**Background**

Contractors who keep road, rail and canal banks lose time and people to hand mowing on slopes where nobody should walk beside a machine. They run their own fleets and pay for their own repairs. They need a remote-controlled tracked mower, steered by an operator who stands clear of the bank.

**Goals**

- Cut a strip 800 mm wide, at any height from 40 to 180 mm, changed from the transmitter.
- Work across banks of 40°, and climb straight up them between passes.
- Stand still on the same bank with all power off.
- Travel at 4.5 km/h on the level.
- Mow for three hours between stops, far from mains power, and be ready again within ten minutes.
- Obey the transmitter at 150 m in open sight.
- Let a fitter change blades, wheel bearings and tracks at the roadside with hand tools.

**Constraints**

- At most 1,600 mm long, 1,500 mm wide and 900 mm high, to suit the trailers and pass under guard rails.
- At most 400 kg, for a light trailer.
- Blade tips no faster than the 96.5 m/s that mower safety standards allow.
- Blades still within 5 s of a stop command or a lost signal. The machine must not restart by itself.
- Moving drive parts and hot parts reached only with a tool.
- Outdoor use in rain, dust, wet cuttings and flying stones.
- 300 machines a year.
- The maker has the usual works of a farm-machinery firm, with welding, machining, presses, sheet work, painting and assembly. Its suppliers cover castings, forgings, plastics, rubber, extrusions, gears, heat treatment and electronics.

The designer's answer:

**What a 40° bank asks**

I size for 330 kg. The target weight is 287 kg, but adding up the pieces gives an estimate near 330. On 40° the pull along the slope is 330 × 9.81 × sin 40° = 2,080 N. The sprocket's pitch radius is 11 × 72 / 2π = 126 mm, so each of two sprockets needs 131 N m.

**Where the power comes from**

1. **A petrol engine for the cutter.** At half load the cutter takes about 6 kW, or 18 kWh in three hours. Lithium cells at 150 Wh/kg would weigh 120 kg and take hours to charge. The 608 cc engine weighs 35 kg and refills from a can. At an assumed 8 kW and 0.45 l/kWh it burns 11 litres in three hours; the tank holds 15.

2. **Electric travel.** Hydraulic pumps on the engine would need pressure hoses that flex with the deck, and would leave the machine stranded when the engine stops. A 2.5 kW generator and four 12 V, 14 Ah blocks in series feed two 48 V motors instead.

3. **The engine rides on the deck.** Crankshaft and spindle stand only 163 mm apart, and the deck travels 170 mm. With the engine on the frame, no belt could follow. The price is a lift that carries about 85 kg.

**Climbing and holding**

4. **Motor and worm box.** Each 1.6 kW motor gives 4.8 N m at 3,200 rpm. Through 1:30 at 77% that is 110 N m, and 195 N m at the driver's limit. The sprocket turns at 107 rpm, which is 5.1 km/h.

5. **A brake on each motor.** A 1:30 worm does not lock itself. A spring-applied brake of 6 N m holds 6 × 30 = 180 N m at the sprocket whenever current fails.

6. **A bearing beside the sprocket.** The sprocket's middle stands 160 mm from the worm box's. A 6206 in an aluminium housing cuts the overhang to 65 mm. It floats, because the box already locates the shaft.

**Tracks that stay on**

7. **Running gear.** Each track has 42 links of 72 mm. Four 160 mm road wheels straddle its guide horns, and the idler runs between them. Road wheels, idlers and carrier rollers turn on sealed standard bearings and plain bolts.

8. **Tension.** The idler's fork slides in a guide tube ahead of an M20 screw. It runs back 52 mm, so a fitter can work a new track on.

9. **Frame.** A folded 3 mm beam, 168 mm wide, holds the wheels of one side. Three posts on each side join it to an upper frame of 40 × 40 × 2.5 mm tube. Three plate knees on each side hook round the rail, against the tracks splaying on a cross slope.

10. **Batteries in the nose.** Their 17 kg is centred 34 mm ahead of the front cross rail's middle, against rearing when the machine faces uphill.

**A level cut from 30 to 200 mm**

11. **Four parallel arms.** A deck 850 mm long and hinged at one end would tilt more than 11° over this travel. Arms 300 mm long, joined by tie rods, keep it level.

12. **Lift force.** The worst case is facing down 40° at the lowest cut: 834 N × 300 mm × 0.96 / 75 mm of lever = 3.2 kN. Two actuators give 5 kN, and their lead screws hold the height.

**Blades that stop and give way**

13. **Speed.** Pulleys of 112 and 160 mm turn 3,200 rpm into 2,240. At a radius of 400 mm the tips run at 94 m/s.

14. **Swinging blades.** Two blades fold back from a stone. Each weighs about 0.35 kg and pulls about 6.4 kN. A hardened bush takes this into the carrier through a 20 mm pilot, at a mean pressure under 50 MPa.

15. **Clutch with a brake.** The engine can start and charge with the blades still. The brake's 8 N m becomes 11.4 N m at the spindle. With an estimated inertia of 0.18 kg m² it needs 0.18 × 235 / 11.4 = 3.7 s.

**Covers, controls and leads**

16. **Hood lock.** The control panel's two outer M8 × 45 screws run on through eyes under the hood's roof. A 5 mm key backs them off 18 turns; then the hood tips forward 70°.

17. **Stop chain.** The red button feeds every relay coil and the contactor. A press or a lost signal drops them all, and they stay out until reset from the transmitter.

18. **Radio.** The steel body would screen an antenna, so a sealed puck hangs under the electrical bay.

19. **Leads and hoses.** The engine's harness, the starter leads, the generator's lead and the fuel hose are gripped in grommets at the frame and hang in loops to the moving deck. The generator's lead has a bracket of its own for this on the rear cross rail: if it looped straight to its regulator, chafing could start a fire.

**Making 300 a year**

- Plates, covers and brackets: laser-cut and folded, which needs no tools of their own. Frame parts are S235 and S355; the hood's skin and the bay are DC01. Exposed edges are mostly brushed on large pieces and tumbled on small ones before coating.
- Rails and posts: sawn tube, with plain or mitred ends.
- Wheel discs: 4,800 a year justify a drawing tool. Bearing seats are bored after the discs are welded to the hub.
- Sprockets and idlers: sand-cast ductile iron with at least 2° of draft; only the hubs are machined.
- Shafts, hubs and bushes: turned. Lift hubs are reamed after welding, the front pair in line.
- Fuel tank: rotationally moulded HDPE, so its holder allows for stray size with foam.
- Carrier rollers: turned nylon.
- Bought: engine, clutch, generator, motors, worm boxes, tracks, actuators, batteries, bearings, belts and electrical units.

**Assembly and service**

1. Weld track frames and upper frame together, then coat.
2. Fit the lift's rock shaft, rear cranks, tie rods and actuators.
3. Fit slides, idlers, rollers, drives and road wheels; work the tracks on and tension them. Put the lift's lock pin in its plate.
4. Build the engine on its bridge, set it on the deck beside the spindle, fit and tighten the belts, bolt the bridge down, add the blades, and raise the deck into the arms.
5. Fit tank, batteries, electrics and leads.
6. Fit fenders, hood and rear panels.

In service, a blade comes off with one M12 bolt. A road wheel is held by one M20 bolt, which draws out inward under the raised deck, but its track has to come off first. Before anyone reaches under the deck, it is fully raised, the power is switched off, and a 10 mm pin is put through the left front arm and a plate on the side rail, from the front and above the deck. Without it, only the actuators' lead screws would hold about 85 kg over the fitter. The pin takes at most 834 N × 300 mm / 125 mm = 2.0 kN. It is kept in the same plate, and a sprung ring under its head snaps in behind plate or arm, both 8 mm thick, so that it can't drop out.

**Check against the brief**

- 800 mm cut: met, 2 × 400 mm at the blade tips. Height 40 to 180 mm: met, 30 to 200.
- Climbing 40°: missed; at best it goes in short runs. It needs 131 N m plus the tracks' own drag, above the rated 110 and below the peak of 195. How long the motors bear it is open. They must be rated for 131 / (30 × 0.77) = 5.7 N m plus that drag and the share of the ballast below, and the worm boxes and driver checked for it. A worm box loses more at low speed, so their peak must also cover a start on the bank.
- Working across 40°: grip, and the engine's lubrication at that tilt, are to be tested. The engine's maker must also approve 40° in every direction, or another engine is needed. Tipping sideways: met, as the centre of gravity would have to stand 636 / tan 40° = 758 mm up, almost at the machine's top. Rearing when facing uphill is estimated at 49° with the cut at 80 mm, but 45° with the deck fully raised; also to be tested. Five degrees are too few for a jerky start or stop, so this margin is missed: the nose needs ballast, which adds to the climbing torque. Its mass is to be worked out for facing downhill too, where it brings tipping closer.
- Holding with power off: met on torque, 180 N m against 131, or 159 if ballast brings the machine to 400 kg; grip is to be tested.
- 4.5 km/h: met, 5.1.
- Three hours: to be tested. Ready again in ten minutes: missed if the travel batteries are drained. Refuelling is quick, but at the 4 A charge limit they need 14 / 4 = 3.5 hours. Before they run down, the motor driver draws less as their voltage falls, and so slows the travel to what the generator feeds, which costs speed uphill. The generator and its regulator must grow to carry the motors' full draw, so that the batteries don't drain.
- 150 m of radio range: to be tested.
- Roadside repairs: met for blades. Tracks and wheel bearings are to be tested, since the bearings are pressed in and a wheel comes out only with its track off. Spare wheels come with their bearings fitted, so that no press is needed there.
- Size: met, about 1,415 × 1,336 × 777 mm over motor cowls, axle ends and hatch hinges.
- 400 kg: open until the ballast is known. The 330 kg estimate exceeds my 287 kg target, and the ballast, guards and stronger motors must fit in the 70 kg left.
- Tip speed: 94 m/s at 3,200 rpm, to be tested without load. The governor must then keep the engine below about 3,290 rpm. Stop in 5 s: 3.7 s by calculation, to be tested.
- Tool-only access: partly missed. The hood and the cooling hatch need a 5 mm key; a wing handle on the hatch would let a bare hand open the way to the engine's fan. But the gap between deck and frame stays open, and the sprockets and the tail pipe's end are uncovered. These three need bolted guards that clear the deck's travel, shed cuttings and let the engine's hot air out.
- No restart by itself: to be tested, with the stop chain's reset.
- Rain, dust, wet cuttings and flying stones: to be tested.
- 300 a year: met in the choice of processes.

Other trade-offs:

- Both motors at rating draw 80 A and the generator gives about 52, so the batteries cover the rest for less than half an hour.
- Full cutter load (12.2 kW) and full generator output (2.5 kW) together exceed the engine's 13.5 kW. The controls must therefore slow the travel when the engine's speed sags.
- The tracks reach 242 mm beyond the cut on each side, so the mower cannot trim along a wall.
- With the deck fully raised and the belts' take-up used, the engine's fan screen passes an estimated 3 mm from the hatch's latch; to be tested, once the tolerances and play of hood and lift are summed. If they use up the gap, the latch must move.

The model that follows has neither the ballast nor the stronger motors, nor the guards for gap, sprockets and tail pipe, nor the changes to power supply and travel control. Its release waits for them all.

design.py (build123d, millimetres) builds the pieces and their assembly, and ends with product, the parts list, where each made piece names the folder of its shop programs. Its other words: bodies: what moves as one, the first standing still; joins: how the copies of a body hold; joints: a tree, each at 0 in the pose drawn; stops: copies that meet at the end of a range; loops: pins that close a linkage; couples: gears, screws, belts and cables; cables: drawn only; order: each copy with the way it comes from, and how far; show: about six seconds of the product at work; yearly: how many are made in a year; spec: the ratings, loads, sizes and flows of such a product; drives: what moves each axis; tools: tool points with their payload. Part 1 of 6:

FILE: design.py
"""Radio-controlled crawler mower, 800 mm cut. x runs to the rear, y to the machine's right, z up."""

import math

from build123d import *


SIDES = (-1, 1)
SIDE_NAMES = ("left", "right")
EDGE_BREAK = 0.3  # brushed onto the open edges of pieces too large to tumble, before they are coated

# ---- Tracks and running gear; places are (x, z)
TRACK_Y, TRACK_W, TRACK_LINKS = 552, 180, 42
BAND_T, TREAD_H, CORD_DEPTH = 16, 14, 12
HORN_GAP, HORN_H, WINDOW = 34, 32, (38, 24)
WHEEL_D, WHEEL_PITCH, WHEEL_COUNT = 160, 280, 4
AXLE_Z = WHEEL_D / 2 + BAND_T + TREAD_H
WHEEL_XS = [WHEEL_PITCH * (i - (WHEEL_COUNT - 1) / 2) for i in range(WHEEL_COUNT)]
DISC_T, DISC_DEPTH, DISC_R, DISC_GAP = 3, 28, 6, 84
HUB_D, HUB_BORE, HUB_L, HUB_PLAY, HUB_WAIST = 55, 41, 136, 0.3, (47, 72)
AXLE_D, AXLE_HOLE, AXLE_L, IDLER_AXLE_L = 20, 20.5, 200, 180  # drawn up to 140 N m, which the spacers bear
SPACER_D, SPACER_BORE = 28, 21
WHEEL_BEARING, ROLLER_BEARING = (20, 47, 14), (10, 30, 9)  # 6204 and 6200: bore, outside, width
DRIVE_BEARING, SPINDLE_BEARING = (30, 62, 16), (25, 52, 15)  # 6206 and 6205
SEAT_GRIP, NYLON_GRIP, JOURNAL_GRIP = 0.02, 0.08, 0.01  # interference of N7 seats and k5 journals
FLOAT_PLAY, FLOAT_GAP = 0.015, 1  # the H7 seat of a floating outer ring, and its room along the axis
SPROCKET_AT, SPROCKET_TEETH, SPROCKET_ROOT_D, SPROCKET_TIP_D = (536, 272), 11, 228, 268
SPROCKET_RIM_W, SPROCKET_RIM_D, SPROCKET_WEB, TOOTH_W, TOOTH_ROOT, TOOTH_TIP = 22, 200, 7, 20, 30, 14
SPROCKET_HUB_D, SPROCKET_HUB_L, SPROCKET_BORE, SPROCKET_HOLES, SPROCKET_HOLE_D, SPROCKET_PCD = 62, 50, 30, 6, 38, 132
IDLER_AT, IDLER_D, IDLER_RIM_W, IDLER_RIM_D, IDLER_WEB = (-549, 239), 210, 28, 192, 6  # where a new track of 42 links is taut
IDLER_HUB_D, IDLER_HUB_L = 66, 56
CAST_DRAFT, CAST_FILLET = 2, 3
ROLLER_AT, ROLLER_D, ROLLER_W, ROLLER_HUB_W, ROLLER_DISH_D, ROLLER_BORE = (22, 332), 100, 30, 24, 68, 25
ROLLER_AXLE_D, ROLLER_AXLE_L, ROLLER_SPACER_D, ROLLER_SPACER_BORE = 10, 90, 16, 10.5

# ---- Track frame
BEAM_T, BEAM_W, BEAM_TOP, BEAM_HALF = 3, 168, 205, 436
BEAM_LOBE_R, BEAM_LOBE_L, BEAM_SCALLOP_Z, BEAM_NOTCHES = 29, 36, 105, ((75, 44), (22, 136))
GUIDE, GUIDE_X, BLOCK_X = (100, 60, 4), (-287, -48), (3, 55)  # tube: width, height, wall
SCREW_Z, THRUST_T, TENSION_L, TENSION_HEAD_X, TENSION_PITCH, TAKE_UP = BEAM_TOP + GUIDE[1] / 2, 8, 200, 70, 2.5, 52
SLIDE, SLIDE_X, SLIDE_HOLE_D, SLIDE_HOLE_X = (90, 50, 2.5), (-385, TENSION_HEAD_X - TENSION_L - THRUST_T), 14, -340
FORK_T, FORK_W, FORK_Z, FORK_NOSE, FORK_SCREW_X = 5, 146, (208, 305), 30, -412  # the outer cheek's bolt carries no load
BRACKET_T, BRACKET_W, BRACKET_L, BRACKET_TIP_R = 3, 76, 50, 12
PLATE_T, DRIVE_PLATE_T, DRIVE_PLATE_Y, DRIVE_PLATE_FRONT = 6, 8, 494, (262, 288)
GUSSET_XS, GUSSET_W, GUSSET_H = (283, 391), 130, 78
INNER_GUSSET_X, INNER_GUSSET_H, INNER_GUSSET_SNIPE = BEAM_HALF - BEAM_NOTCHES[1][0] - PLATE_T / 2, 40, 4
BEAM_WEB_H, BEAM_WEB_XS = 50, (BLOCK_X[0], BLOCK_X[1] - BEAM_T / 2, DRIVE_PLATE_FRONT[0] + BEAM_T / 2)
POST, POST_FOOT_Z, PAD_T = (50, 30, 2), 160, 12
POSTS = {"front": (-445, 24), "middle": (-30, 22), "rear": (387, -16)}  # foot x, lean to the rear
PAD_L, PAD_Z, PAD_XS = 90, (142, 198), (-420, -22, 380)
KNEE_T, KNEE_H, KNEE_LAP, KNEE_HOOK = 3, 60, 20, (12, 34)
KNEES = (("front", 1), ("rear", -1), ("rear", 1))  # post, and its front or rear face; the lift's pivot pin passes the front post's other face

# ---- Travel drive: size 63 worm box (NMRV 063 faces) under a flanged motor
GEARBOX_Y, GEARBOX_LEAN, GEAR_CENTRES, GEAR_RATIO = 392, 7, 63, 30
GEARBOX_HALF, GEARBOX_BACK, GEARBOX_W, GEARBOX_FACE, GEARBOX_FLANGE_Z = 72, 102, 103, 53, 95
GEARBOX_BORE, GEARBOX_HUB_L, GEARBOX_SPIGOT, GEARBOX_PCD, GEARBOX_BOSS_D = 25, 112, 80, 95, 110
MOTOR_FLANGE, MOTOR_FLANGE_T, MOTOR_BOLT_PITCH, MOTOR_SHAFT_D = 130, 12, 106, 19
MOTOR_D, MOTOR_L, MOTOR_RIBS, COWL_D, COWL_Z, MOTOR_GLAND_Z = 128, 100, 32, 142, (88, 152), 78
GLAND_D, GLAND_TURN = 15, 20
BRAKE, BRAKE_DISC, BRAKE_AIR, FAN_H = (30, 100, 26), (84, 6), 0.2, 18  # under the cowl
HOUSING_L = DRIVE_PLATE_Y - DRIVE_PLATE_T / 2 - GEARBOX_Y - GEARBOX_FACE
HOUSING_BORE, HOUSING_SPIGOT, HOUSING_BOLT_L, GEARBOX_TAP_DEPTH = 54, (72, 6), 65, 14
SHAFT_COLLAR_D, SHAFT_THREAD, SHAFT_THREAD_L = 38, 16, 26
SHAFT_BEARING_Z = GEARBOX_FACE + HOUSING_L + HOUSING_SPIGOT[1] - FLOAT_GAP
SHAFT_SEAT_Z = TRACK_Y - SPROCKET_HUB_L / 2 - GEARBOX_Y
SHAFT_END_Z = SHAFT_SEAT_Z + SPROCKET_HUB_L - 2
KEY_W, KEY_H, KEY_DEPTH, KEYWAY_RISE = 8, 7, 4, 3.3  # DIN 6885 A
GEARBOX_KEY_L, SPROCKET_KEY_L, SPINDLE_KEY_L, PULLEY_KEY_L = 70, 36, 28, 36
END_WASHER_D, END_BOLT, END_BOLT_L, END_TAP_DEPTH, SLIP = 45, 10, 25, 24, 0.03

# ---- Upper body; places are (x, z) in its own raked frame, whose z = 0 is the fenders' top
RAKE, FENDER_TOP = 2.5, 456
BODY = Pos(0, 0, FENDER_TOP) * Rot(0, -RAKE, 0)
RAIL, RAIL_Y, RAIL_TOP, RAIL_X, CROSS_XS = (40, 40, 2.5), 406, 18, (-460, 524), (-440, 386)
RAIL_Z, RAIL_IN, RAIL_OUT = RAIL_TOP - RAIL[1] / 2, RAIL_Y - RAIL[0] / 2, RAIL_Y + RAIL[0] / 2
BAR, BAR_AT, BAR_HALF, BAR_HOLE_YS, BAR_HOLE_D = (40, 40, 2), (-510, -56), 291, (-240, -140, 140, 240), 11
FENDER_T, FENDER_R, FENDER_OUT, FENDER_IN, FENDER_X, FENDER_LIP = 1.5, 2.5, 660, 437, (-643, 582), 21
FENDER_KNEE, FENDER_TIP, FENDER_NOTCH, FENDER_CORNER = (46, 26), (59, 54), (542, 485), 12
FENDER_FLANGE_X, FENDER_FLANGE_TOP, FENDER_SCREW_Z, FENDER_SLOT_L = (-440, 520), 20, 9.5, 18
FENDER_SCREW_XS = [sum(RAIL_X) / 2 + 220 * i for i in range(-2, 3)]
FENDER_ARM, FENDER_ARM_XS, FENDER_ARM_L, RIVET_NUT = (20, 20, 1.5), (-448, 150, 508), 224, (7, 12)
HOOD_T, HOOD_R, HOOD_HALF = 1, 1.5, 433
HINGE_AT, HINGE_Y, KNUCKLE_D, HOOD_KNUCKLE_D, KNUCKLE_L, KNUCKLE_STEP, PIN_D, PIN_HOLE = (-471, -2), 140, 22, 16, 20, 20.5, 10, 10.3
HINGE_PIN_GRIP, HOOD_OPEN = 2 * KNUCKLE_STEP + KNUCKLE_L + 0.5, 70
HOOD_BAR, HOOD_BAR_S, LUG_T, LUG_R, LUG_Y = (30, 30, 1.5), 30, 8, 11, 395
STAY_FOOT, STAY_EYE, STAY_STUD, STAY_TUBE, STAY_ROD_D, STAY_STROKE = (-143, 42), (-411, 90), 13, (18, 180), 8, 130
RIDGE, ROOF_END, BROW, NOSE = (17, 297, 314), (409, 395), (-572, 256), (-707, 350, 223, 138)
SIDE_TOP, SIDE_END, LIP = (443, 240), (540, 140), (HINGE_AT[0] + HOOD_KNUCKLE_D / 2 + HOOD_T, 22, 8)
VENT_AT, PETALS, PETAL_R, VENT_SLOT, VENT_SLOT_ZS = (332, 128), 16, (15, 34), (124, 8), (-80, -56, 56, 80)
CHEVRON_XS, CHEVRON, CHEVRON_W = (53, 83), (31, 33), 5
HATCH_T, HATCH_S, HATCH_HALF, HATCH_R, HATCH_OPEN = 1.2, (50, 350), 250, 20, 120  # s runs down the rear roof from its ridge
OPENING_S, OPENING_HALF, LATCH_NOTCH = (56, 342), 240, (24, 80, 4)
HATCH_SLOT, HATCH_SLOT_PITCH, HATCH_SLOTS_HALF, HATCH_ROWS, HATCH_ROW_S, HATCH_ROW_PITCH = (96, 18), 136, 219, 5, 82, 52.5
LEAF_AT, LEAF_Y, LEAF, LEAF_T, LEAF_KNUCKLE_R, LEAF_HOLES = (46, 6), 174, (25, 50), 2, 4, (17, 28)  # the hatch's hinges
LATCH_S, LATCH_THREAD, LATCH_L, LATCH_SPINDLE, CAM_T = 337, 16, 8, (10, 8), 3
PANEL_T, PANEL_HALF, PANEL_TOP, PANEL_SLOPE, PANEL_BOTTOM = 1.2, 430, (411, 259), 48, -100
PANEL_TOP_HALF, PANEL_CHAMFER, PANEL_FLANGE_Z, PANEL_EAR = 392, 30, 96, (394, 36)
PANEL_SCREW_YS, PANEL_SCREW_S, SIDE_SCREW, LOW_SCREW_Z = (-350, 0, 350), 14, (412, 51), -72
SLOT_COUNT, SLOT_PITCH, SLOT_W, SLOT_Z = 39, 20.2, 9, (-24, 78)
CONTROLS_S, DISPLAY_Y, STOP_Y, BREAKER_Y = 124, -5, 135, 302
DISPLAY_CUT, STOP_HOLE, BREAKER_CUT = (28, 56), 22.3, (44, 64)  # the stop button takes IEC 60947's 22 mm hole
TAB_T, TAB_TOP, PANEL_BAR_W, PANEL_BAR_HALF = 8, 70, 26, 380
PANEL_X = RAIL_X[1] + TAB_T + 2 * PANEL_T
HOOD_SCREW_YS = PANEL_SCREW_YS[::2]  # the control panel's two outer screws also lock the hood
HOOD_SCREW_L, HOOD_SCREW_PITCH, HOOD_SCREW_TURNS, HOOD_SCREW_PORT = 45, 1.25, 18, 15  # the turns that free the hood, the hole in the bulkhead
HASP_T, HASP_W, HASP_FOOT, HASP_DEPTH, HASP_EYE, HASP_END = 3, 40, 30, 36, (11, 18), 13  # its depth is under the panel's face, its end past the eye's middle

# ---- Electrical bay, tank and batteries
BAY_T, BAY_X, BAY_LIP_Z, BAY_END_T, BAY_END_TOP = 1.2, CROSS_XS[1] + RAIL[0] / 2, -55, 2, 200
BAY_HALF, BAY_FACE, DRAIN_AT, DRAIN_D = RAIL_IN - BAY_END_T, BAY_X + BAY_T, (420, 300), 8
DRIVER_AT, DRIVER_HOLES, DRIVER = (-230, 125), (184, 80), (200, 110, 40)  # on the bulkhead: (y, z)
BOX_AT, BOX_HOLES, BOX, BOX_WALL, LID_H, LID_SCREWS = (10, 20), (220, 132), (200, 150, 60), 3, 8, (182, 132)
BOARD_HOLES, BOARD, BOARD_Z, ENTRY_Z, ENTRY_THREAD, ENTRY_L, ENTRY_OUT = (150, 110), (160, 120, 1.6), 9, 48, 12, 8, 22
BOARD_PLUGS = {"driver": (-70, 44), "right lift": (-70, 24), "left lift": (-70, 4), "engine": (-70, -36),
               "stop": (70, 30), "contactor": (70, 5), "receiver": (70, -25), "supply": (-42, 50)}
SUPPLY_PEG = (-5.62, -5.33, 1.8)  # Molex Mega-Fit 76829: its peg's hole, from the middle of its pins
RECEIVER_AT, RECEIVER_HOLES, RECEIVER = (210, -50), 56, (42, 28, 16)
CONTACTOR_AT, CONTACTOR_HOLES, CONTACTOR = (190, 130), 66, (48, 52, 44)
REGULATOR_AT, REGULATOR_HOLES, REGULATOR = (305, 105), 104, (88, 90, 36)
UNIT_FLANGE, GROMMET_D = 3, 30
ANTENNA_AT, ANTENNA, ANTENNA_THREAD, ANTENNA_HOLE, ANTENNA_STUD = (462, 0), (40, 20), 16, 16.5, 12  # (x, y) under the floor
BULKHEAD_GROMMETS, FLOOR_GROMMET = ((-105, 180), (115, 120), (-165, 40), (355, 39)), (510, 325)
HARNESS_D, STARTER_LEAD_D, HOSE_D, GROMMET_WALL = 6, 8, 10, 3
HARNESS_AT, STARTER_LEAD_XS, HOSE_AT = (-260, -45), (166, 349), (-212, 200)  # where each is gripped, and hangs on to the deck
GENERATOR_LEAD_D, GENERATOR_LEAD_AT, LEAD_BRACKET, LEAD_BRACKET_X = 10, (290, 74), (3, 36, 90), (345, 380)  # its grip's (y, z); the bracket's sheet, width and top
TRAY_T, TANK, TANK_X, TANK_WALL, TANK_R = 1.5, (166, 560, 190), -309, 4, 20
NECK_Y, NECK_D, NECK_H, NECK_FLANGE, NECK_HOLE, CAP_SKIRT, CAP_THREAD_L = 205, 60, 26, (76, 4), 50, 18, 12
OUTLET_HOLE, SPOUT, BARB_L, PICK_UP = 14, (26, 8), 30, (16, 30)
STRAP_T, STRAP_W, STRAP_FOOT, STRAP_HOLE, STRAP_SLOT, STRAP_YS = 1.5, 25, 24, 15, 10, (-105, 105)
FOAM_T, FOAM_GAP, FOAM_L = 10, 7, 100  # a pad on top of each case and at the ends, and what its holder squeezes it to
SIDE_PAD, HOLDER_PLAY = (140, 12, 3), 2  # the same at the sides
TRAY_X, TRAY_HALF, TRAY_LIP = (-456, -195), TANK[1] / 2 + FOAM_GAP, 30  # the moulded tank strays by 1%, and swells in petrol
BATTERY, BATTERY_X, BATTERY_COUNT, TERMINAL, TERMINAL_D, TERMINAL_H = (99, 151, 100), -474, 4, (34, 58), 14, 10  # in the nose, against rearing on a bank
BATTERY_YS = [BATTERY[1] * (i - (BATTERY_COUNT - 1) / 2) for i in range(BATTERY_COUNT)]
PAN_Z, PAN_LIP, PAN_L, PAN_CHEEK_T, PAN_CHEEK_Y, PAN_CHEEK_X = 92, 18, BATTERY_COUNT * BATTERY[1] + 2 * FOAM_GAP, 4, 190, (-452, -400)
STARTER_BATTERY, STARTER_BATTERY_AT, STARTER_TERMINAL, SHELF_X = (150, 87, 145), (258, -372), (55, 28), (150, 400)
TANK_STRAP_L, STARTER_STRAP_L = TANK[0] + 2 * HOLDER_PLAY, STARTER_BATTERY[0] + 2 * HOLDER_PLAY
FUSE_H, FUSE_SCREW = 12, 8

# ---- Deck lift
PIVOT_XS, PIVOT_Z = (-400, 10), -48
ARM_L, ARM_DROP, ARM_Y, CRANK_T, CRANK_BOSS_R, ARM_TIP_R, ARM_HOLES = 300, 42, 368, 8, 26, 20, (125, 215)
LEVER_L, LEVER_TIE, LEVER_LEAN, LEVER_TIP_R = 140, 100, 35, 15
HANGER_L, HANGER_TOP, HANGER_R = 56, 14, 28
CRANK_HUB_D, CRANK_HUB_L, BUSH_D, BUSH_GRIP, PIVOT_D, ROCK_WALL = 35, 40, 23, 0.06, 20, 2.5
HUB_SPIGOT = (CRANK_HUB_D - 2 * ROCK_WALL - 0.2, 10)  # goes into the rock tube
PIVOT_FLANGE_D, PIVOT_FLANGE_T, PIVOT_PCD = 50, 6, 36
CRANK_HUB_OUT = RAIL_IN - CRANK_T - 1
PIVOT_L = RAIL_IN - CRANK_HUB_OUT + CRANK_HUB_L + 0.5
LINK_BOLT, LINK_HOLE, LINK_BUSH_D, LINK_BUSH_HOLE, LINK_BUSH_L, LINK_FLANGE = 12, 12.5, 18, 18.4, 9, (28, 3)
TIE_SPACER_D, TIE_SPACER_L, ROD_END_W, ROD_END_L, TIE_ROD_L = 20, 22, 16, 50, 345
ACTUATOR_FOOT, ACTUATOR_CLEVIS, ACTUATOR_SLOT, ACTUATOR_LUG_L = (-35, 62), 22, 8.6, 50
ACTUATOR_PLATE_X, ACTUATOR_PLATE_Y = (-100, -8), (ARM_Y - 9, RAIL_OUT - 8)
LOCK_R, LOCK_HEAD, LOCK_TOP, LOCK_SLOT, LIFT_PIN_L = 16, (2, 42), 6, (18, 11), 32  # the head's ends, from the slot, clear the front post's knee
LIFT_PIN_AT = (12, -38)  # where the pin is kept: x from the slot, and z

# ---- Deck and cutter, at a cut of 80
CUT_W, CUT_Z, CUT_RANGE, SPINDLE_X = 800, 80, (30, 200), -20
DECK_T, DECK_TOP, WALL_T, DECK_R, DECK_HALF_L, DECK_HALF_W = 2, 160, 3, 637, 425, 407
DECK_UNDER, DECK_ARC = DECK_TOP - DECK_T, math.degrees(math.asin(DECK_HALF_W / DECK_R))
DECK_CORNER_X = DECK_HALF_L - DECK_R * (1 - math.cos(math.radians(DECK_ARC)))
DECK_RIM_H, DECK_SIDE_H = 82, 90  # both reach below the blades, so that no flap of the skirt can fold into them
SKIRT_T, SKIRT_H, SKIRT_ARC, SKIRT_SLIT, STRIP_H, STRIP_SLOT = 4, 100, 38.5, (3, 68), 28, (22, 9)
SKIRT_BOLTS, SKIRT_STEP = 9, 9
SKIRT_ANGLES = [SKIRT_STEP * (i - (SKIRT_BOLTS - 1) / 2) for i in range(SKIRT_BOLTS)]
DECK_RAIL_H, DECK_EAR_R, DECK_EAR_FOOT, DECK_RIB_X, SPINDLE_PLATE = 22, 22, 42, 75, (140, 4)
REAR_RIB_X, REAR_RIB_HALF, REAR_RIB_H, BEARER_W = 285, 365, 30, 44
BLADE_T, BLADE_W, BLADE_PIVOT, BLADE_BEVEL = 6, 60, 270, 25
CARRIER_T, CARRIER_BOSS_R, CARRIER_TIP_R = 8, 54, 30
BLADE_BUSH, BLADE_BUSH_FLANGE, BLADE_BUSH_PILOT, BLADE_EYE, BLADE_BOLT_HEAD = (30, 6.5), (40, 3), (20, 7.5), 30.4, 26.9
BLADE_WASHER = (13, 30, 6)  # bridges the bush's seat
CARRIER_Z = CUT_Z + BLADE_BUSH[1]
BLADE_HUB_D, BLADE_FLANGE, BLADE_PILOT, BLADE_PCD = 45, (100, 12), (50, 4), 74
SPINDLE_Z, SPINDLE_SHOULDER_D = (130, 192), 31
SPINDLE_HOUSING_D, SPINDLE_HOUSING_BORE, SPINDLE_FLANGE, SPINDLE_PCD = 72, 45, (120, 16), 98
SPINDLE_SEAT_Z = DECK_TOP + SPINDLE_PLATE[1]
ENGINE_X, ENGINE_Z, GENERATOR_Y = 143, 296, 221

# ---- Power unit, about the crankshaft, with z = 0 at the engine's mounting face
ENGINE_FEET, CRANK_D, CRANK_KEY, CRANK_L, CRANK_SHOULDER = (190, 170), 25.4, 6.35, 80.2, 12  # SAE J609: 1 x 3-5/32 inch, 1/4 key
HARNESS_PLUG_X, HARNESS_RUN_X, HARNESS_RUN_Z = ENGINE_FEET[0] / 2 + 20, 147, 15  # behind the sump, and below the rear cross rail with the deck raised
CRANK_BOLT, CRANK_BOLT_L, CRANK_BOLT_HEAD, CRANK_TAP_DEPTH, CLUTCH_WASHER = 11.11, 44.45, (15.9, 7.1), 28, (11.5, 32, 6)  # 7/16-20 UNF x 1-3/4
CLUTCH_D, CLUTCH_HUB_D, CLUTCH_FIELD_Z, CLUTCH_SEAT_Z, CLUTCH_STOP_Y, CLUTCH_STOP_W = 146, 40, (-52, -34), -97, -85, 14
GENERATOR_SHAFT, GENERATOR_EARS, GENERATOR_EAR_T, GENERATOR_SWING, GENERATOR_NECK = 19, 170, 10, (-10, 13), 8.8  # it swings about its front ear
BRIDGE_T, BRIDGE_X, BRIDGE_HALF, BRIDGE_FOOT_X, BRIDGE_BOLT_XS, BRIDGE_BOLT_Y = 3, (-118, 115), 108, -60, (-15, 80), 131
BRIDGE_FOOT_Z, BELT_WINDOW = DECK_TOP + PLATE_T - ENGINE_Z, (132, 34)
BELT_SLACK, BELT_TAKE_UP, JACK_Y, JACK_Z, JACK_L = 18, 20, 88, -119, 60  # how far the bridge slides to free the belts, and is drawn back to tighten them
OUTRIGGER_HALF, OUTRIGGER_END, OUTRIGGER_DEPTHS, OUTRIGGER_NOTCH = 109, 280, (70, 22), (-52, 96, 147)
CLUTCH_PULLEY, SPINDLE_PULLEY, GENERATOR_PULLEY, GROOVE_W, GROOVE_PITCH = 112, 160, 100, 20, 15  # datum diameters, section SPA
CUTTER_BELT_ZS, GENERATOR_BELT_Z = [-99 + GROOVE_PITCH * i for i in range(3)], -CRANK_SHOULDER - GROOVE_W / 2
EXHAUST_AT, EXHAUST_SOCKET, PIPE_D, PIPE_WALL, PIPE_BEND, PIPE_END = (-230, -165, 35), (31, 30), 28, 1.2, 56, 282
PIPE_Z, PUMP_AT, PUMP, CARBURETTOR_AT, CARBURETTOR = EXHAUST_AT[2] - 2 * PIPE_BEND, (-275, 81, 65), (50, 22), (-215, 95, 135), (56, 90, 56)
SPINDLE_PULLEY_HUB = (SPINDLE_Z[1], ENGINE_Z + CUTTER_BELT_ZS[-1] + GROOVE_W / 2)
SPINDLE_ENDS = (CARRIER_Z + CARRIER_T - BLADE_PILOT[1] + 2, SPINDLE_PULLEY_HUB[1] - 2)


def polar(length, degrees):
    return length * math.cos(math.radians(degrees)), length * math.sin(math.radians(degrees))


def on_body(x, y, z):
    """A point of the upper body in the product's frame."""
    return (BODY * Pos(x, y, z)).position


def facing(point, way, x_dir=(1, 0, 0)):
    """The place of a piece whose z points that way."""
    return Plane(point, x_dir=x_dir, z_dir=way).location


def across(x, y, z, side):
    """The place of a piece whose z points to that side of the machine."""
    return facing((x, y, z), (0, side, 0))


def on_arm(pivot, length, degrees):
    x, z = polar(length, degrees)
    return pivot + Vector(x, 0, z)


def on_chin(along, above):
    """The (x, z) of a point up the inside of the hood's chin from its lip, and above the sheet."""
    run, rise = polar(1, CHIN_SLOPE)
    return LIP[0] - along * run + above * rise, LIP[1] + along * rise + above * run


CHIN_SLOPE = math.degrees(math.atan2(NOSE[3] - LIP[1], LIP[0] - NOSE[0]))
HOOD_BAR_AT = on_chin(HOOD_BAR_S, HOOD_BAR[1] / 2)
STAY_Y, STAY_L = LUG_Y + LUG_T / 2 + STAY_STUD, math.dist(STAY_FOOT, STAY_EYE)
STAY_TRAVEL = math.dist(STAY_FOOT, tuple(Vector(HINGE_AT) + (Vector(STAY_EYE) - Vector(HINGE_AT)).rotate(Axis.Z, HOOD_OPEN))[:2]) - STAY_L
PIVOTS = [on_body(x, 0, PIVOT_Z) for x in PIVOT_XS]
ARM_PINS = [on_arm(p, ARM_L, -ARM_DROP) for p in PIVOTS]
TIE_PINS = [on_arm(p, LEVER_TIE, 90 - LEVER_LEAN) for p in PIVOTS]
LEVER_PIN, FOOT_PIN = on_arm(PIVOTS[0], LEVER_L, 90 - LEVER_LEAN), on_body(ACTUATOR_FOOT[0], 0, ACTUATOR_FOOT[1])
ACTUATOR_L, TIE_L = (LEVER_PIN - FOOT_PIN).length, PIVOT_XS[1] - PIVOT_XS[0]
ARM_SWING = [ARM_DROP - math.degrees(math.asin((polar(ARM_L, ARM_DROP)[1] + CUT_Z - cut) / ARM_L)) for cut in CUT_RANGE]
STROKE = [round((on_arm(PIVOTS[0], LEVER_L, 90 - LEVER_LEAN + a) - FOOT_PIN).length - ACTUATOR_L, 1) for a in ARM_SWING]
LOCK_ANGLE = ARM_SWING[1] - ARM_DROP  # the arms' slope with the deck fully raised
LOCK_AT = (BODY.inverse() * Pos(*on_arm(PIVOTS[0], ARM_HOLES[0], LOCK_ANGLE))).position
TRACK_WHEELS = [(WHEEL_XS[0], AXLE_Z, WHEEL_D / 2), (WHEEL_XS[-1], AXLE_Z, WHEEL_D / 2), (*SPROCKET_AT, SPROCKET_ROOT_D / 2),
                (*ROLLER_AT, ROLLER_D / 2), (*IDLER_AT, IDLER_D / 2)]
SLOPE = BODY * Plane((PANEL_TOP[0], 0, PANEL_TOP[1]), x_dir=(polar(1, -PANEL_SLOPE)[0], 0, polar(1, -PANEL_SLOPE)[1]),
                     z_dir=(polar(1, 90 - PANEL_SLOPE)[0], 0, polar(1, 90 - PANEL_SLOPE)[1])).location
PANEL_KNEE_Z = PANEL_TOP[1] - (PANEL_X - PANEL_T - PANEL_TOP[0]) * math.tan(math.radians(PANEL_SLOPE))
BAY_TOP = PANEL_TOP[1] - (PANEL_T + TAB_T) / polar(1, PANEL_SLOPE)[0] + (PANEL_TOP[0] - BAY_FACE) * math.tan(math.radians(PANEL_SLOPE))
HOOD_SCREW_PORT_Z = PANEL_TOP[1] - PANEL_SCREW_S / polar(1, PANEL_SLOPE)[1] - (PANEL_TOP[0] - BAY_X - BAY_T / 2) / math.tan(math.radians(PANEL_SLOPE))

# ---- Standard parts, by thread: across flats, bolt head, nut, lock nut's overall height; washer bore, outside, thickness
HEXAGON = {6: (10, 4, 5.2, 7), 8: (13, 5.3, 6.8, 9.2), 10: (16, 6.4, 8.4, 11.4), 12: (18, 7.5, 10.8, 14.4), 16: (24, 10, 14.8, 19.6), 20: (30, 12.5, 18, 24)}
WASHER = {8: (8.4, 16, 1.6), 10: (10.5, 20, 2), 12: (13, 24, 2.5), 16: (17, 40, 6), 20: (21, 37, 3)}
CLEARANCE = {3: 3.4, 5: 5.5, 6: 6.6, 8: 9, 10: 11}
CLINCH = {5: (6.4, 8.7, 2), 6: (8.7, 11, 4)}  # shank, body, height
WELD_NUT = {8: (14, 5.6, 10.5, 0.9), 10: (17, 6.85, 12.5, 1.15)}  # DIN 929: across flats, height, pilot, its height
AXLE_THREAD_L = {10: 26, 20: 52}  # ISO 4014
UP = (Align.CENTER, Align.CENTER, Align.MIN)
DOWN = (Align.CENTER, Align.CENTER, Align.MAX)


# ================================================================ Sketch and sheet-metal features

def outline(*corners):
    """A face through (x, y) or (x, y, radius) corners."""
    points, stops = [Vector(c[0], c[1]) for c in corners], []
    for i, (corner, p) in enumerate(zip(corners, points)):
        if len(corner) < 3 or not corner[2]:
            stops.append((p, None, p))
            continue
        a, b = (points[i - 1] - p).normalized(), (points[(i + 1) % len(points)] - p).normalized()
        half = math.acos(a.dot(b)) / 2
        back = corner[2] / math.tan(half)
        stops.append((p + a * back, p + (a + b).normalized() * (corner[2] / math.sin(half) - corner[2]), p + b * back))
    edges = []
    for (start, middle, end), following in zip(stops, stops[1:] + stops[:1]):
        if middle is not None:
            edges.append(Edge.make_three_point_arc(start, middle, end))
        if (following[0] - end).length > 1e-6:
            edges.append(Edge.make_line(end, following[0]))
    return Face(Wire(edges))


def tangents(circles):
    """The outward normal, in degrees, of each straight run round (x, y, radius) circles listed anticlockwise."""
    return [math.degrees(math.atan2(y1 - y0, x1 - x0) - math.acos((r0 - r1) / math.hypot(x1 - x0, y1 - y0)))
            for (x0, y0, r0), (x1, y1, r1) in zip(circles, circles[1:] + circles[:1])]


def wrap(circles, grow=0):
    """The face inside a band drawn taut round the circles."""
    normals, edges = tangents(circles), []
    rim = lambda c, degrees: Vector(c[0], c[1]) + Vector(polar(c[2] + grow, degrees))
    for i, circle in enumerate(circles):
        before, after = normals[i - 1], normals[i]
        if circle[2] + grow:
            edges.append(Edge.make_three_point_arc(rim(circle, before), rim(circle, before + (after - before) % 360 / 2), rim(circle, after)))
        edges.append(Edge.make_line(rim(circle, after), rim(circles[(i + 1) % len(circles)], after)))
    return Face(Wire(edges))


def bent(path, t, r):
    """The section of a sheet that lies to the left of path; r is the inside radius, unless a corner has its own."""
    points = [Vector(p[0], p[1]) for p in path]
    ways = [(b - a).normalized() for a, b in zip(points, points[1:])]
    near, far = [], []
    for corner, p, a, b in zip(path, points, ways[:1] + ways, ways + ways[-1:]):
        q, turn = p + Vector(-a.Y - b.Y, a.X + b.X) * (t / (1 + a.dot(b))), a.cross(b).Z
        inside = corner[2] if len(corner) > 2 else r
        near.append((p.X, p.Y, (inside + t * (turn > 0)) * (abs(turn) > 1e-9)))
        far.append((q.X, q.Y, (inside + t * (turn < 0)) * (abs(turn) > 1e-9)))
    return outline(*near, *far[::-1])


def folded(facets, t, r):
    """A sheet on flat facets, each anticlockwise as seen from the metal's side; an edge that two share becomes a bend."""
    given = [[Vector(p) for p in facet] for facet in facets]
    trimmed = [list(facet) for facet in given]
    normals = [sum((a.cross(b) for a, b in zip(f, f[1:] + f[:1])), Vector()).normalized() for f in given]
    sides = [(i, k, f[k - 1], f[k]) for i, f in enumerate(given) for k in range(len(f))]
    bends = []
    for i, k, p, q in sides:
        for j, m, u, v in sides:
            if j <= i or (p - v).length + (q - u).length > 1e-6:
                continue
            along, angle = (q - p).normalized(), math.acos(normals[i].dot(normals[j]))
            into_i, into_j = normals[i].cross(along), along.cross(normals[j])
            radius = r if into_j.dot(normals[i]) < 0 else -r - t
            setback = abs(radius) * math.tan(angle / 2)
            taper = lambda edge, into, way: max(0, setback * edge.dot(along) * way / edge.dot(into))
            start = p + along * max(taper(given[i][k - 2] - p, into_i, 1), taper(given[j][(m + 1) % len(given[j])] - p, into_j, 1))
            end = q - along * max(taper(given[i][(k + 1) % len(given[i])] - q, into_i, -1), taper(given[j][m - 2] - q, into_j, -1))
            a, b = start + into_i * setback, end + into_i * setback
            trimmed[i][k - 1], trimmed[i][k] = a, b
            trimmed[j][m - 1], trimmed[j][m] = end + into_j * setback, start + into_j * setback
            edge_face = Face(Wire.make_polygon([a, b, b + normals[i] * t, a + normals[i] * t]))
            bends.append(Solid.revolve(edge_face, math.degrees(angle), Axis(a - normals[i] * radius, normals[i].cross(normals[j]))))
    plates = [Solid.extrude(Face(Wire.make_polygon(facet)), n * t) for facet, n in zip(trimmed, normals)]
    return plates[0].fuse(*bends, *plates[1:], tol=1e-5).clean()


def cut_edges(sheet, t):
    """The edges round both faces of a sheet, each with the faces that meet in it. Round holes are left out: screws and nuts cover them."""
    beside = {}
    for face in sheet.faces():
        for edge in face.edges():
            beside.setdefault(edge, []).append(face)
    return {edge: faces for edge, faces in beside.items()
            if edge.length > 1.1 * t and not edge.is_closed and faces[0].normal_at(edge @ 0.5).dot(faces[-1].normal_at(edge @ 0.5)) < 0.5}


def burrs(sheet, t, chosen):
    """What the brush takes off a folded sheet: a chamfer along each chosen edge, from bend to bend."""
    section = Face.make_rect(math.sqrt(2) * EDGE_BREAK, 2 * EDGE_BREAK)
    return [Solid.sweep(Plane(edge @ 0, x_dir=a.normal_at(edge @ 0) + b.normal_at(edge @ 0), z_dir=edge % 0) * section, edge)
            for edge, (a, b) in cut_edges(sheet, t).items() if chosen(edge) and (edge.geom_type == GeomType.LINE or edge.radius > 3 * t)]


def outlines(plate):
    """The outer edges of a plate's two faces."""
    return [edge for face in plate.faces().sort_by(SortBy.AREA)[-2:] for edge in face.outer_wire().edges()]


def tube_section(width, height, wall):
    """A hollow section with outside corners of two walls' radius."""
    with BuildSketch() as section:
        RectangleRounded(width, height, 2 * wall)
        RectangleRounded(width - 2 * wall, height - 2 * wall, wall, mode=Mode.SUBTRACT)
    return section.sketch


def arc_band(radius, t, half_angle):
    """The plan of a rolled strip about the origin, centred on +x."""
    ends = [[Vector(polar(r, a)) for a in (-half_angle, 0, half_angle)] for r in (radius, radius + t)]
    return Face(Wire([Edge.make_three_point_arc(*ends[0]), Edge.make_line(ends[0][2], ends[1][2]),
                      Edge.make_three_point_arc(*ends[1][::-1]), Edge.make_line(ends[1][0], ends[0][0])]))


def mirrored(half):
    """A closed (radius, z) profile from its half above z = 0."""
    return [*half, *[(p[0], -p[1], *p[2:]) for p in half[::-1] if p[1]]]


def radial_planes(radius, z, angles):
    """Planes that face outward from a cylinder about z."""
    return [Plane((*polar(radius, a), z), x_dir=(*polar(1, a + 90), 0), z_dir=(*polar(1, a), 0)) for a in angles]


def keyseat_plane(diameter, z):
    """The floor of a shaft's keyseat on its +x side."""
    return Plane((diameter / 2 - KEY_DEPTH, 0, z), x_dir=(0, 0, 1), z_dir=(1, 0, 0))


# ================================================================ Track frame

def make_track_beam(brushed=True):
    half, bottom, rise = BEAM_W / 2, AXLE_Z - BEAM_LOBE_R, BEAM_SCALLOP_Z - AXLE_Z + BEAM_LOBE_R
    chord = WHEEL_PITCH / 2 - BEAM_LOBE_L
    scallop_r, shoulder = (chord ** 2 + rise ** 2) / (2 * rise), BEAM_TOP - 4 * BEAM_T
    with BuildPart() as beam:
        with BuildSketch(Plane.YZ):
            add(bent([(half, bottom - 1), (half, BEAM_TOP), (-half, BEAM_TOP), (-half, bottom - 1)], BEAM_T, 1.5 * BEAM_T))
        extrude(amount=BEAM_HALF + BEAM_LOBE_R, both=True)
        with BuildSketch(Plane.XZ):
            toe = WHEEL_XS[-1] + BEAM_LOBE_L
            add(outline((-toe, bottom, BEAM_LOBE_R), (toe, bottom, BEAM_LOBE_R), (BEAM_HALF, shoulder), (BEAM_HALF, BEAM_TOP + 1),
                        (-BEAM_HALF, BEAM_TOP + 1), (-BEAM_HALF, shoulder)))
            with Locations(*[(x + WHEEL_PITCH / 2, BEAM_SCALLOP_Z - scallop_r) for x in WHEEL_XS[:-1]]):
                Circle(scallop_r, mode=Mode.SUBTRACT)
            with Locations(*[(x, AXLE_Z) for x in WHEEL_XS]):
                Circle(AXLE_HOLE / 2, mode=Mode.SUBTRACT)
        extrude(amount=BEAM_W, both=True, mode=Mode.INTERSECT)
        with BuildSketch(Plane.XY.offset(BEAM_TOP)):  # room for idler and sprocket
            for way, (depth, width) in zip(SIDES, BEAM_NOTCHES):
                with Locations((way * BEAM_HALF, 0)):
                    RectangleRounded(2 * depth, width, 8)
        extrude(amount=-BEAM_T, mode=Mode.SUBTRACT)
        if brushed:
            chamfer([e for e in cut_edges(beam.part, BEAM_T) if e.center().Z < shoulder], EDGE_BREAK)
            add(burrs(beam.part, BEAM_T, lambda e: e.center().Z > BEAM_TOP - 2 * BEAM_T), mode=Mode.SUBTRACT)
    return beam.part


def make_tube(section, length):
    """A length of hollow section along x, from x = 0."""
    with BuildPart() as tube:
        with BuildSketch(Plane.YZ):
            add(tube_section(*section))
        extrude(amount=length)
    return tube.part


def make_guide_tube():
    return make_tube(GUIDE, GUIDE_X[1] - GUIDE_X[0])


def make_tension_block():
    return make_tube(GUIDE, BLOCK_X[1] - BLOCK_X[0])


def make_slide_tube():
    with BuildPart() as slide:
        add(make_tube(SLIDE, SLIDE_X[1] - SLIDE_X[0]))
        with Locations(Plane.XZ.shift_origin((SLIDE_HOLE_X - SLIDE_X[0], 0, 0))):
            Cylinder(SLIDE_HOLE_D / 2, 2 * SLIDE[0], mode=Mode.SUBTRACT)
    return slide.part


def make_beam_web():
    """Stiffens the beam under the tension block and the drive plate's front end; z = 0 is its top edge."""
    half = BEAM_W / 2 - BEAM_T
    with BuildPart() as web:
        with BuildSketch(Plane.YZ):
            add(outline((-half, -BEAM_WEB_H, 2), (half, -BEAM_WEB_H, 2), (half, 0, 8), (-half, 0, 8)))
        extrude(amount=BEAM_T / 2, both=True)
    return web.part


def make_thrust_plate(section, hole=0):
    """Closes a tube, short of its outside by a weld's width."""
    with BuildPart() as plate:
        with BuildSketch(Plane.YZ):
            RectangleRounded(section[0] - section[2], section[1] - section[2], 1.5 * section[2])
            if hole:
                Circle(hole / 2, mode=Mode.SUBTRACT)
        extrude(amount=THRUST_T)
    return plate.part


def make_block_plate():
    """Carries the tension screw's nut."""
    return make_thrust_plate(GUIDE, WASHER[AXLE_D][0])


def make_slide_plate():
    """The tension screw's tip pushes on it."""
    return make_thrust_plate(SLIDE)


def make_fork_cheek():
    """About the idler's axis."""
    back, low, high = SLIDE_X[0] - IDLER_AT[0], FORK_Z[0] - IDLER_AT[1], FORK_Z[1] - IDLER_AT[1]
    with BuildPart() as cheek:
        with BuildSketch(Plane.XZ):
            add(outline((-FORK_NOSE, low, 6), (back, low, 2), (back, high, 2), (back - 4 * FORK_T, high), (-FORK_NOSE, FORK_NOSE, 6)))
            Circle(AXLE_HOLE / 2, mode=Mode.SUBTRACT)
            with Locations((FORK_SCREW_X - IDLER_AT[0], 0)):
                Circle(CLEARANCE[8] / 2, mode=Mode.SUBTRACT)
        extrude(amount=FORK_T / 2, both=True)
    return cheek.part


def make_fork_back():
    """Stands between the cheeks, on the slide tube's end."""
    with BuildPart() as back:
        with BuildSketch(Plane.YZ):
            RectangleRounded(FORK_W - 2 * FORK_T, FORK_Z[1] - FORK_Z[0], 2)
        extrude(amount=-FORK_T)
    return back.part


def make_roller_bracket():
    """About the roller's axis."""
    half, foot = BRACKET_W / 2, BEAM_TOP + GUIDE[1] - ROLLER_AT[1]
    with BuildPart() as bracket:
        with BuildSketch(Plane.YZ):
            add(bent([(-half, 2 * BRACKET_TIP_R), (-half, foot), (half, foot), (half, 2 * BRACKET_TIP_R)], BRACKET_T, BRACKET_T))
        extrude(amount=BRACKET_L, both=True)
        with BuildSketch(Plane.XZ):
            add(wrap([(-BRACKET_L / 2, foot - 1, 0), (BRACKET_L / 2, foot - 1, 0), (BRACKET_L / 2, foot + 18, 0), (0, 0, BRACKET_TIP_R), (-BRACKET_L / 2, foot + 18, 0)]))
            Circle(ROLLER_SPACER_BORE / 2, mode=Mode.SUBTRACT)
        extrude(amount=BRACKET_W, both=True, mode=Mode.INTERSECT)
    return bracket.part

def make_drive_plate(brushed=True):
    """About the sprocket's axis."""
    front, foot = DRIVE_PLATE_FRONT[0] - SPROCKET_AT[0], BEAM_TOP - SPROCKET_AT[1]
    with BuildPart() as plate:
        with BuildSketch(Plane.XZ):
            add(wrap([(front, foot, 0), (0, 0, -foot), (front + 6, DRIVE_PLATE_FRONT[1] - SPROCKET_AT[1] - 6, 6)]))
            Circle((HOUSING_SPIGOT[0] + 0.2) / 2, mode=Mode.SUBTRACT)
            with PolarLocations(GEARBOX_PCD / 2, 4, 45 - GEARBOX_LEAN):
                Circle(CLEARANCE[8] / 2, mode=Mode.SUBTRACT)
        extrude(amount=DRIVE_PLATE_T / 2, both=True)
        if brushed:
            chamfer(outlines(plate.part), EDGE_BREAK)
    return plate.part


def make_gusset():
    with BuildPart() as gusset:
        with BuildSketch(Plane.YZ):
            add(outline((8, 0), (GUSSET_W, 0), (GUSSET_W, 6), (6, GUSSET_H), (0, GUSSET_H), (0, 8)))
        extrude(amount=PLATE_T / 2, both=True)
    return gusset.part


def make_inner_gusset():
    """Ties the rear end of the drive plate's foot to the beam's wall and the rear post's pad. y runs inward from the plate; its snipes clear their welds."""
    wall, pad, snipe = DRIVE_PLATE_Y - DRIVE_PLATE_T / 2 - TRACK_Y + BEAM_W / 2, PAD_Z[1] - BEAM_TOP, INNER_GUSSET_SNIPE
    with BuildPart() as gusset:
        with BuildSketch(Plane.YZ):
            add(outline((snipe, 0), (wall + snipe + pad, 0), (wall + snipe, pad), (wall + PAD_T, pad), (wall + PAD_T, 0),
                        (PLATE_T, INNER_GUSSET_H), (0, INNER_GUSSET_H), (0, snipe)))
        extrude(amount=PLATE_T / 2, both=True)
    return gusset.part


def make_post_pad():
    with BuildPart() as pad:
        with BuildSketch(Plane.XZ):
            RectangleRounded(PAD_L, PAD_Z[1] - PAD_Z[0], 8)
        extrude(amount=PAD_T / 2, both=True)
    return pad.part


def post_cut(which):
    """A post's length on its axis, and the mitre that lays its head under the fender."""
    foot_x, lean = POSTS[which]
    under = (BODY.inverse() * Pos(foot_x, 0, POST_FOOT_Z)).position.Z
    return (-FENDER_T - under) / polar(1, lean + RAKE)[0], lean + RAKE


def make_post(which):
    length, mitre = post_cut(which)
    with BuildPart() as post:
        with BuildSketch():
            add(tube_section(*POST))
        extrude(amount=length + POST[0])
        split(bisect_by=Plane((0, 0, length), z_dir=(-polar(1, mitre)[1], 0, polar(1, mitre)[0])), keep=Keep.BOTTOM)
        chamfer(post.faces().sort_by(Axis.Z)[0].edges(), EDGE_BREAK)
    return post.part


def make_front_post():
    return make_post("front")


def make_middle_post():
    return make_post("middle")


def make_rear_post():
    return make_post("rear")


def make_post_knee():
    """Lies on a post's narrow face and hooks round the side rail; about the rail's outer lower edge, for the right side."""
    inner, (hook_w, hook_h) = -RAIL[0], KNEE_HOOK
    with BuildPart() as knee:
        with BuildSketch(Plane.YZ):
            add(outline((KNEE_LAP, 0, 3), (inner, 0, 3), (inner, hook_h), (inner - hook_w, hook_h, 6), (inner - hook_w, -8, 10), (-4, -KNEE_H, 10), (KNEE_LAP, -KNEE_H, 3)))
        extrude(amount=KNEE_T / 2, both=True)
    return knee.part


def knee_seat(which, face, s):
    """In a post's frame: on its front or rear face, where the knee's top edge meets the side rail's underside."""
    length, mitre = post_cut(which)
    x, (cos, sin), lap = face * (POST[0] + KNEE_T) / 2, polar(1, mitre), RAIL[1] - RAIL_TOP - FENDER_T
    return Pos(x, -s * POST[1] / 2, length + (x * sin - KNEE_T / 2 * abs(sin) - lap) / cos) * Rot(0, 0, 90 - 90 * s)


# ================================================================ Running gear

def make_wheel_disc():
    with BuildPart() as disc:
        with BuildSketch(Plane.XZ):
            add(bent([((HUB_D + HUB_PLAY) / 2, 0), (WHEEL_D / 2, 0), (WHEEL_D / 2, DISC_DEPTH)], DISC_T, DISC_R))
        revolve(axis=Axis.Z)
    return disc.part


def seat_profile(bearing, bore, half, grip=SEAT_GRIP, stock=0):
    """From the middle of a hub's bore out to the mouth of its bearing seat."""
    seat, chamfered = (bearing[1] - grip - stock) / 2, 0.5 + stock / 2
    return [(bore / 2, 0), (bore / 2, half - bearing[2]), (seat, half - bearing[2]), (seat, half - chamfered), (seat + chamfered, half)]


def floating_seat_profile(bearing, bore, half, room):
    """The same for an outer ring that slides in its seat, which is deeper by room."""
    return seat_profile((*bearing[:2], bearing[2] + room), bore, half, -FLOAT_PLAY)


def make_wheel_hub(stock=0):
    """stock is what is left in each bearing seat, on the diameter, until the discs are welded on."""
    with BuildPart() as hub:
        with BuildSketch(Plane.XZ):
            add(outline(*mirrored([*seat_profile(WHEEL_BEARING, HUB_BORE, HUB_L / 2, stock=stock)[1:], (HUB_D / 2 - 1, HUB_L / 2), (HUB_D / 2, HUB_L / 2 - 1)])))
            with Locations((HUB_WAIST[0] / 2, 0)):
                Rectangle(HUB_D, HUB_WAIST[1], align=(Align.MIN, Align.CENTER), mode=Mode.SUBTRACT)
        revolve(axis=Axis.Z)
    return hub.part


def make_spacer(outside, bore, length):
    with BuildPart() as spacer:
        Cylinder(outside / 2, length, align=UP)
        chamfer(spacer.edges().filter_by(GeomType.CIRCLE), 0.5)
        Hole(bore / 2)
    return spacer.part


def make_wheel_bearing_spacer():
    return make_spacer(SPACER_D, SPACER_BORE, HUB_L - 2 * WHEEL_BEARING[2])


def make_wheel_spacer():
    return make_spacer(SPACER_D, SPACER_BORE, (BEAM_W - HUB_L) / 2 - BEAM_T)


def make_idler_bearing_spacer():
    return make_spacer(SPACER_D, SPACER_BORE, IDLER_HUB_L - 2 * WHEEL_BEARING[2])


def make_idler_spacer():
    return make_spacer(SPACER_D, SPACER_BORE, (FORK_W - IDLER_HUB_L) / 2 - FORK_T)


def make_roller_bearing_spacer():
    return make_spacer(ROLLER_SPACER_D, ROLLER_SPACER_BORE, ROLLER_HUB_W - 2 * ROLLER_BEARING[2])


def make_roller_spacer():
    return make_spacer(ROLLER_SPACER_D, ROLLER_SPACER_BORE, (BRACKET_W - ROLLER_HUB_W) / 2 - BRACKET_T)


def make_carrier_roller():
    with BuildPart() as roller:
        with BuildSketch(Plane.XZ):
            add(outline(*mirrored([*seat_profile(ROLLER_BEARING, ROLLER_BORE, ROLLER_HUB_W / 2, NYLON_GRIP)[1:], (ROLLER_DISH_D / 2 - 4, ROLLER_HUB_W / 2),
                                   (ROLLER_DISH_D / 2, ROLLER_W / 2), (ROLLER_D / 2, ROLLER_W / 2, 8)])))
        revolve(axis=Axis.Z)
    return roller.part


def cast_wheel_profile(hub_d, hub_l, web, rim_d, rim_w, outside):
    """Half the section of a cast wheel, from the hub's end over the web and rim to the parting; all walls have draft."""
    draft = math.tan(math.radians(CAST_DRAFT))
    return [(hub_d / 2, hub_l / 2), (hub_d / 2 + draft * (hub_l - web) / 2, web / 2, CAST_FILLET), (rim_d / 2 - 2, web / 2, CAST_FILLET),
            (rim_d / 2, rim_w / 2, 1.5), (outside / 2 - draft * rim_w / 2, rim_w / 2, 1.5), (outside / 2, 0)]


def make_idler_casting(stock=0):
    with BuildPart() as casting:
        with BuildSketch(Plane.XZ):
            add(outline(*mirrored([(0, IDLER_HUB_L / 2 + stock), *cast_wheel_profile(IDLER_HUB_D, IDLER_HUB_L + 2 * stock, IDLER_WEB, IDLER_RIM_D, IDLER_RIM_W, IDLER_D)])))
        revolve(axis=Axis.Z)
    return casting.part


def make_idler():
    with BuildPart() as idler:
        add(make_idler_casting())
        with BuildSketch(Plane.XZ):
            add(outline(*mirrored([*seat_profile(WHEEL_BEARING, HUB_BORE, IDLER_HUB_L / 2)[1:], (0, IDLER_HUB_L / 2)])))
        revolve(axis=Axis.Z, mode=Mode.SUBTRACT)
    return idler.part


def make_sprocket_casting(stock=0):
    root, tip = SPROCKET_ROOT_D / 2, SPROCKET_TIP_D / 2
    with BuildPart() as casting:
        with BuildSketch(Plane.XZ):
            add(outline(*mirrored([(0, SPROCKET_HUB_L / 2 + stock),
                                   *cast_wheel_profile(SPROCKET_HUB_D, SPROCKET_HUB_L + 2 * stock, SPROCKET_WEB, SPROCKET_RIM_D, SPROCKET_RIM_W, SPROCKET_ROOT_D)])))
        revolve(axis=Axis.Z)
        with BuildSketch():
            with PolarLocations(0, SPROCKET_TEETH, 180):
                add(outline((root - 6, -TOOTH_ROOT / 2 - 2), (tip, -TOOTH_TIP / 2, 3), (tip, TOOTH_TIP / 2, 3), (root - 6, TOOTH_ROOT / 2 + 2)))
        extrude(amount=TOOTH_W / 2, both=True, taper=CAST_DRAFT)
        with BuildSketch():
            with PolarLocations(SPROCKET_PCD / 2, SPROCKET_HOLES):
                Circle(SPROCKET_HOLE_D / 2)
        extrude(amount=SPROCKET_RIM_W / 2, both=True, taper=-2 * CAST_DRAFT, mode=Mode.SUBTRACT)
    return casting.part


def keyed_bore(diameter, key=KEY_W, rise=KEYWAY_RISE):
    with BuildSketch() as bore:
        Circle(diameter / 2)
        Rectangle(diameter / 2 + rise, key, align=(Align.MIN, Align.CENTER))
    return bore.sketch


def make_sprocket():
    with BuildPart() as sprocket:
        add(make_sprocket_casting())
        with BuildSketch(Plane.XZ):
            add(outline(*mirrored([(SPROCKET_BORE / 2, SPROCKET_HUB_L / 2 - 1), (SPROCKET_BORE / 2 + 1, SPROCKET_HUB_L / 2), (0, SPROCKET_HUB_L / 2)])))
        revolve(axis=Axis.Z, mode=Mode.SUBTRACT)
        extrude(keyed_bore(SPROCKET_BORE), SPROCKET_HUB_L, both=True, mode=Mode.SUBTRACT)
    return sprocket.part


# ================================================================ Travel drive

def tapped_end(z, way, thread=END_BOLT, depth=END_TAP_DEPTH):
    """The profile of a blind tapped hole in a shaft's end at z, from its mouth to the drill's point; way points into the shaft."""
    core, drilled = (thread - 1.5) / 2, depth + 5
    return [(thread / 2, z), (thread / 2, z + way * depth), (core, z + way * depth), (core, z + way * drilled), (0, z + way * (drilled + 0.6 * core))]


SHAFT_KEYS = [(GEARBOX_BORE, 0, GEARBOX_KEY_L), (SPROCKET_BORE, (SHAFT_SEAT_Z + SHAFT_END_Z) / 2, SPROCKET_KEY_L)]  # diameter, middle, length
SPINDLE_KEYS = [(SPINDLE_BEARING[0], (SPINDLE_ENDS[0] + SPINDLE_Z[0]) / 2, SPINDLE_KEY_L), (SPINDLE_BEARING[0], (SPINDLE_Z[1] + SPINDLE_ENDS[1]) / 2, PULLEY_KEY_L)]
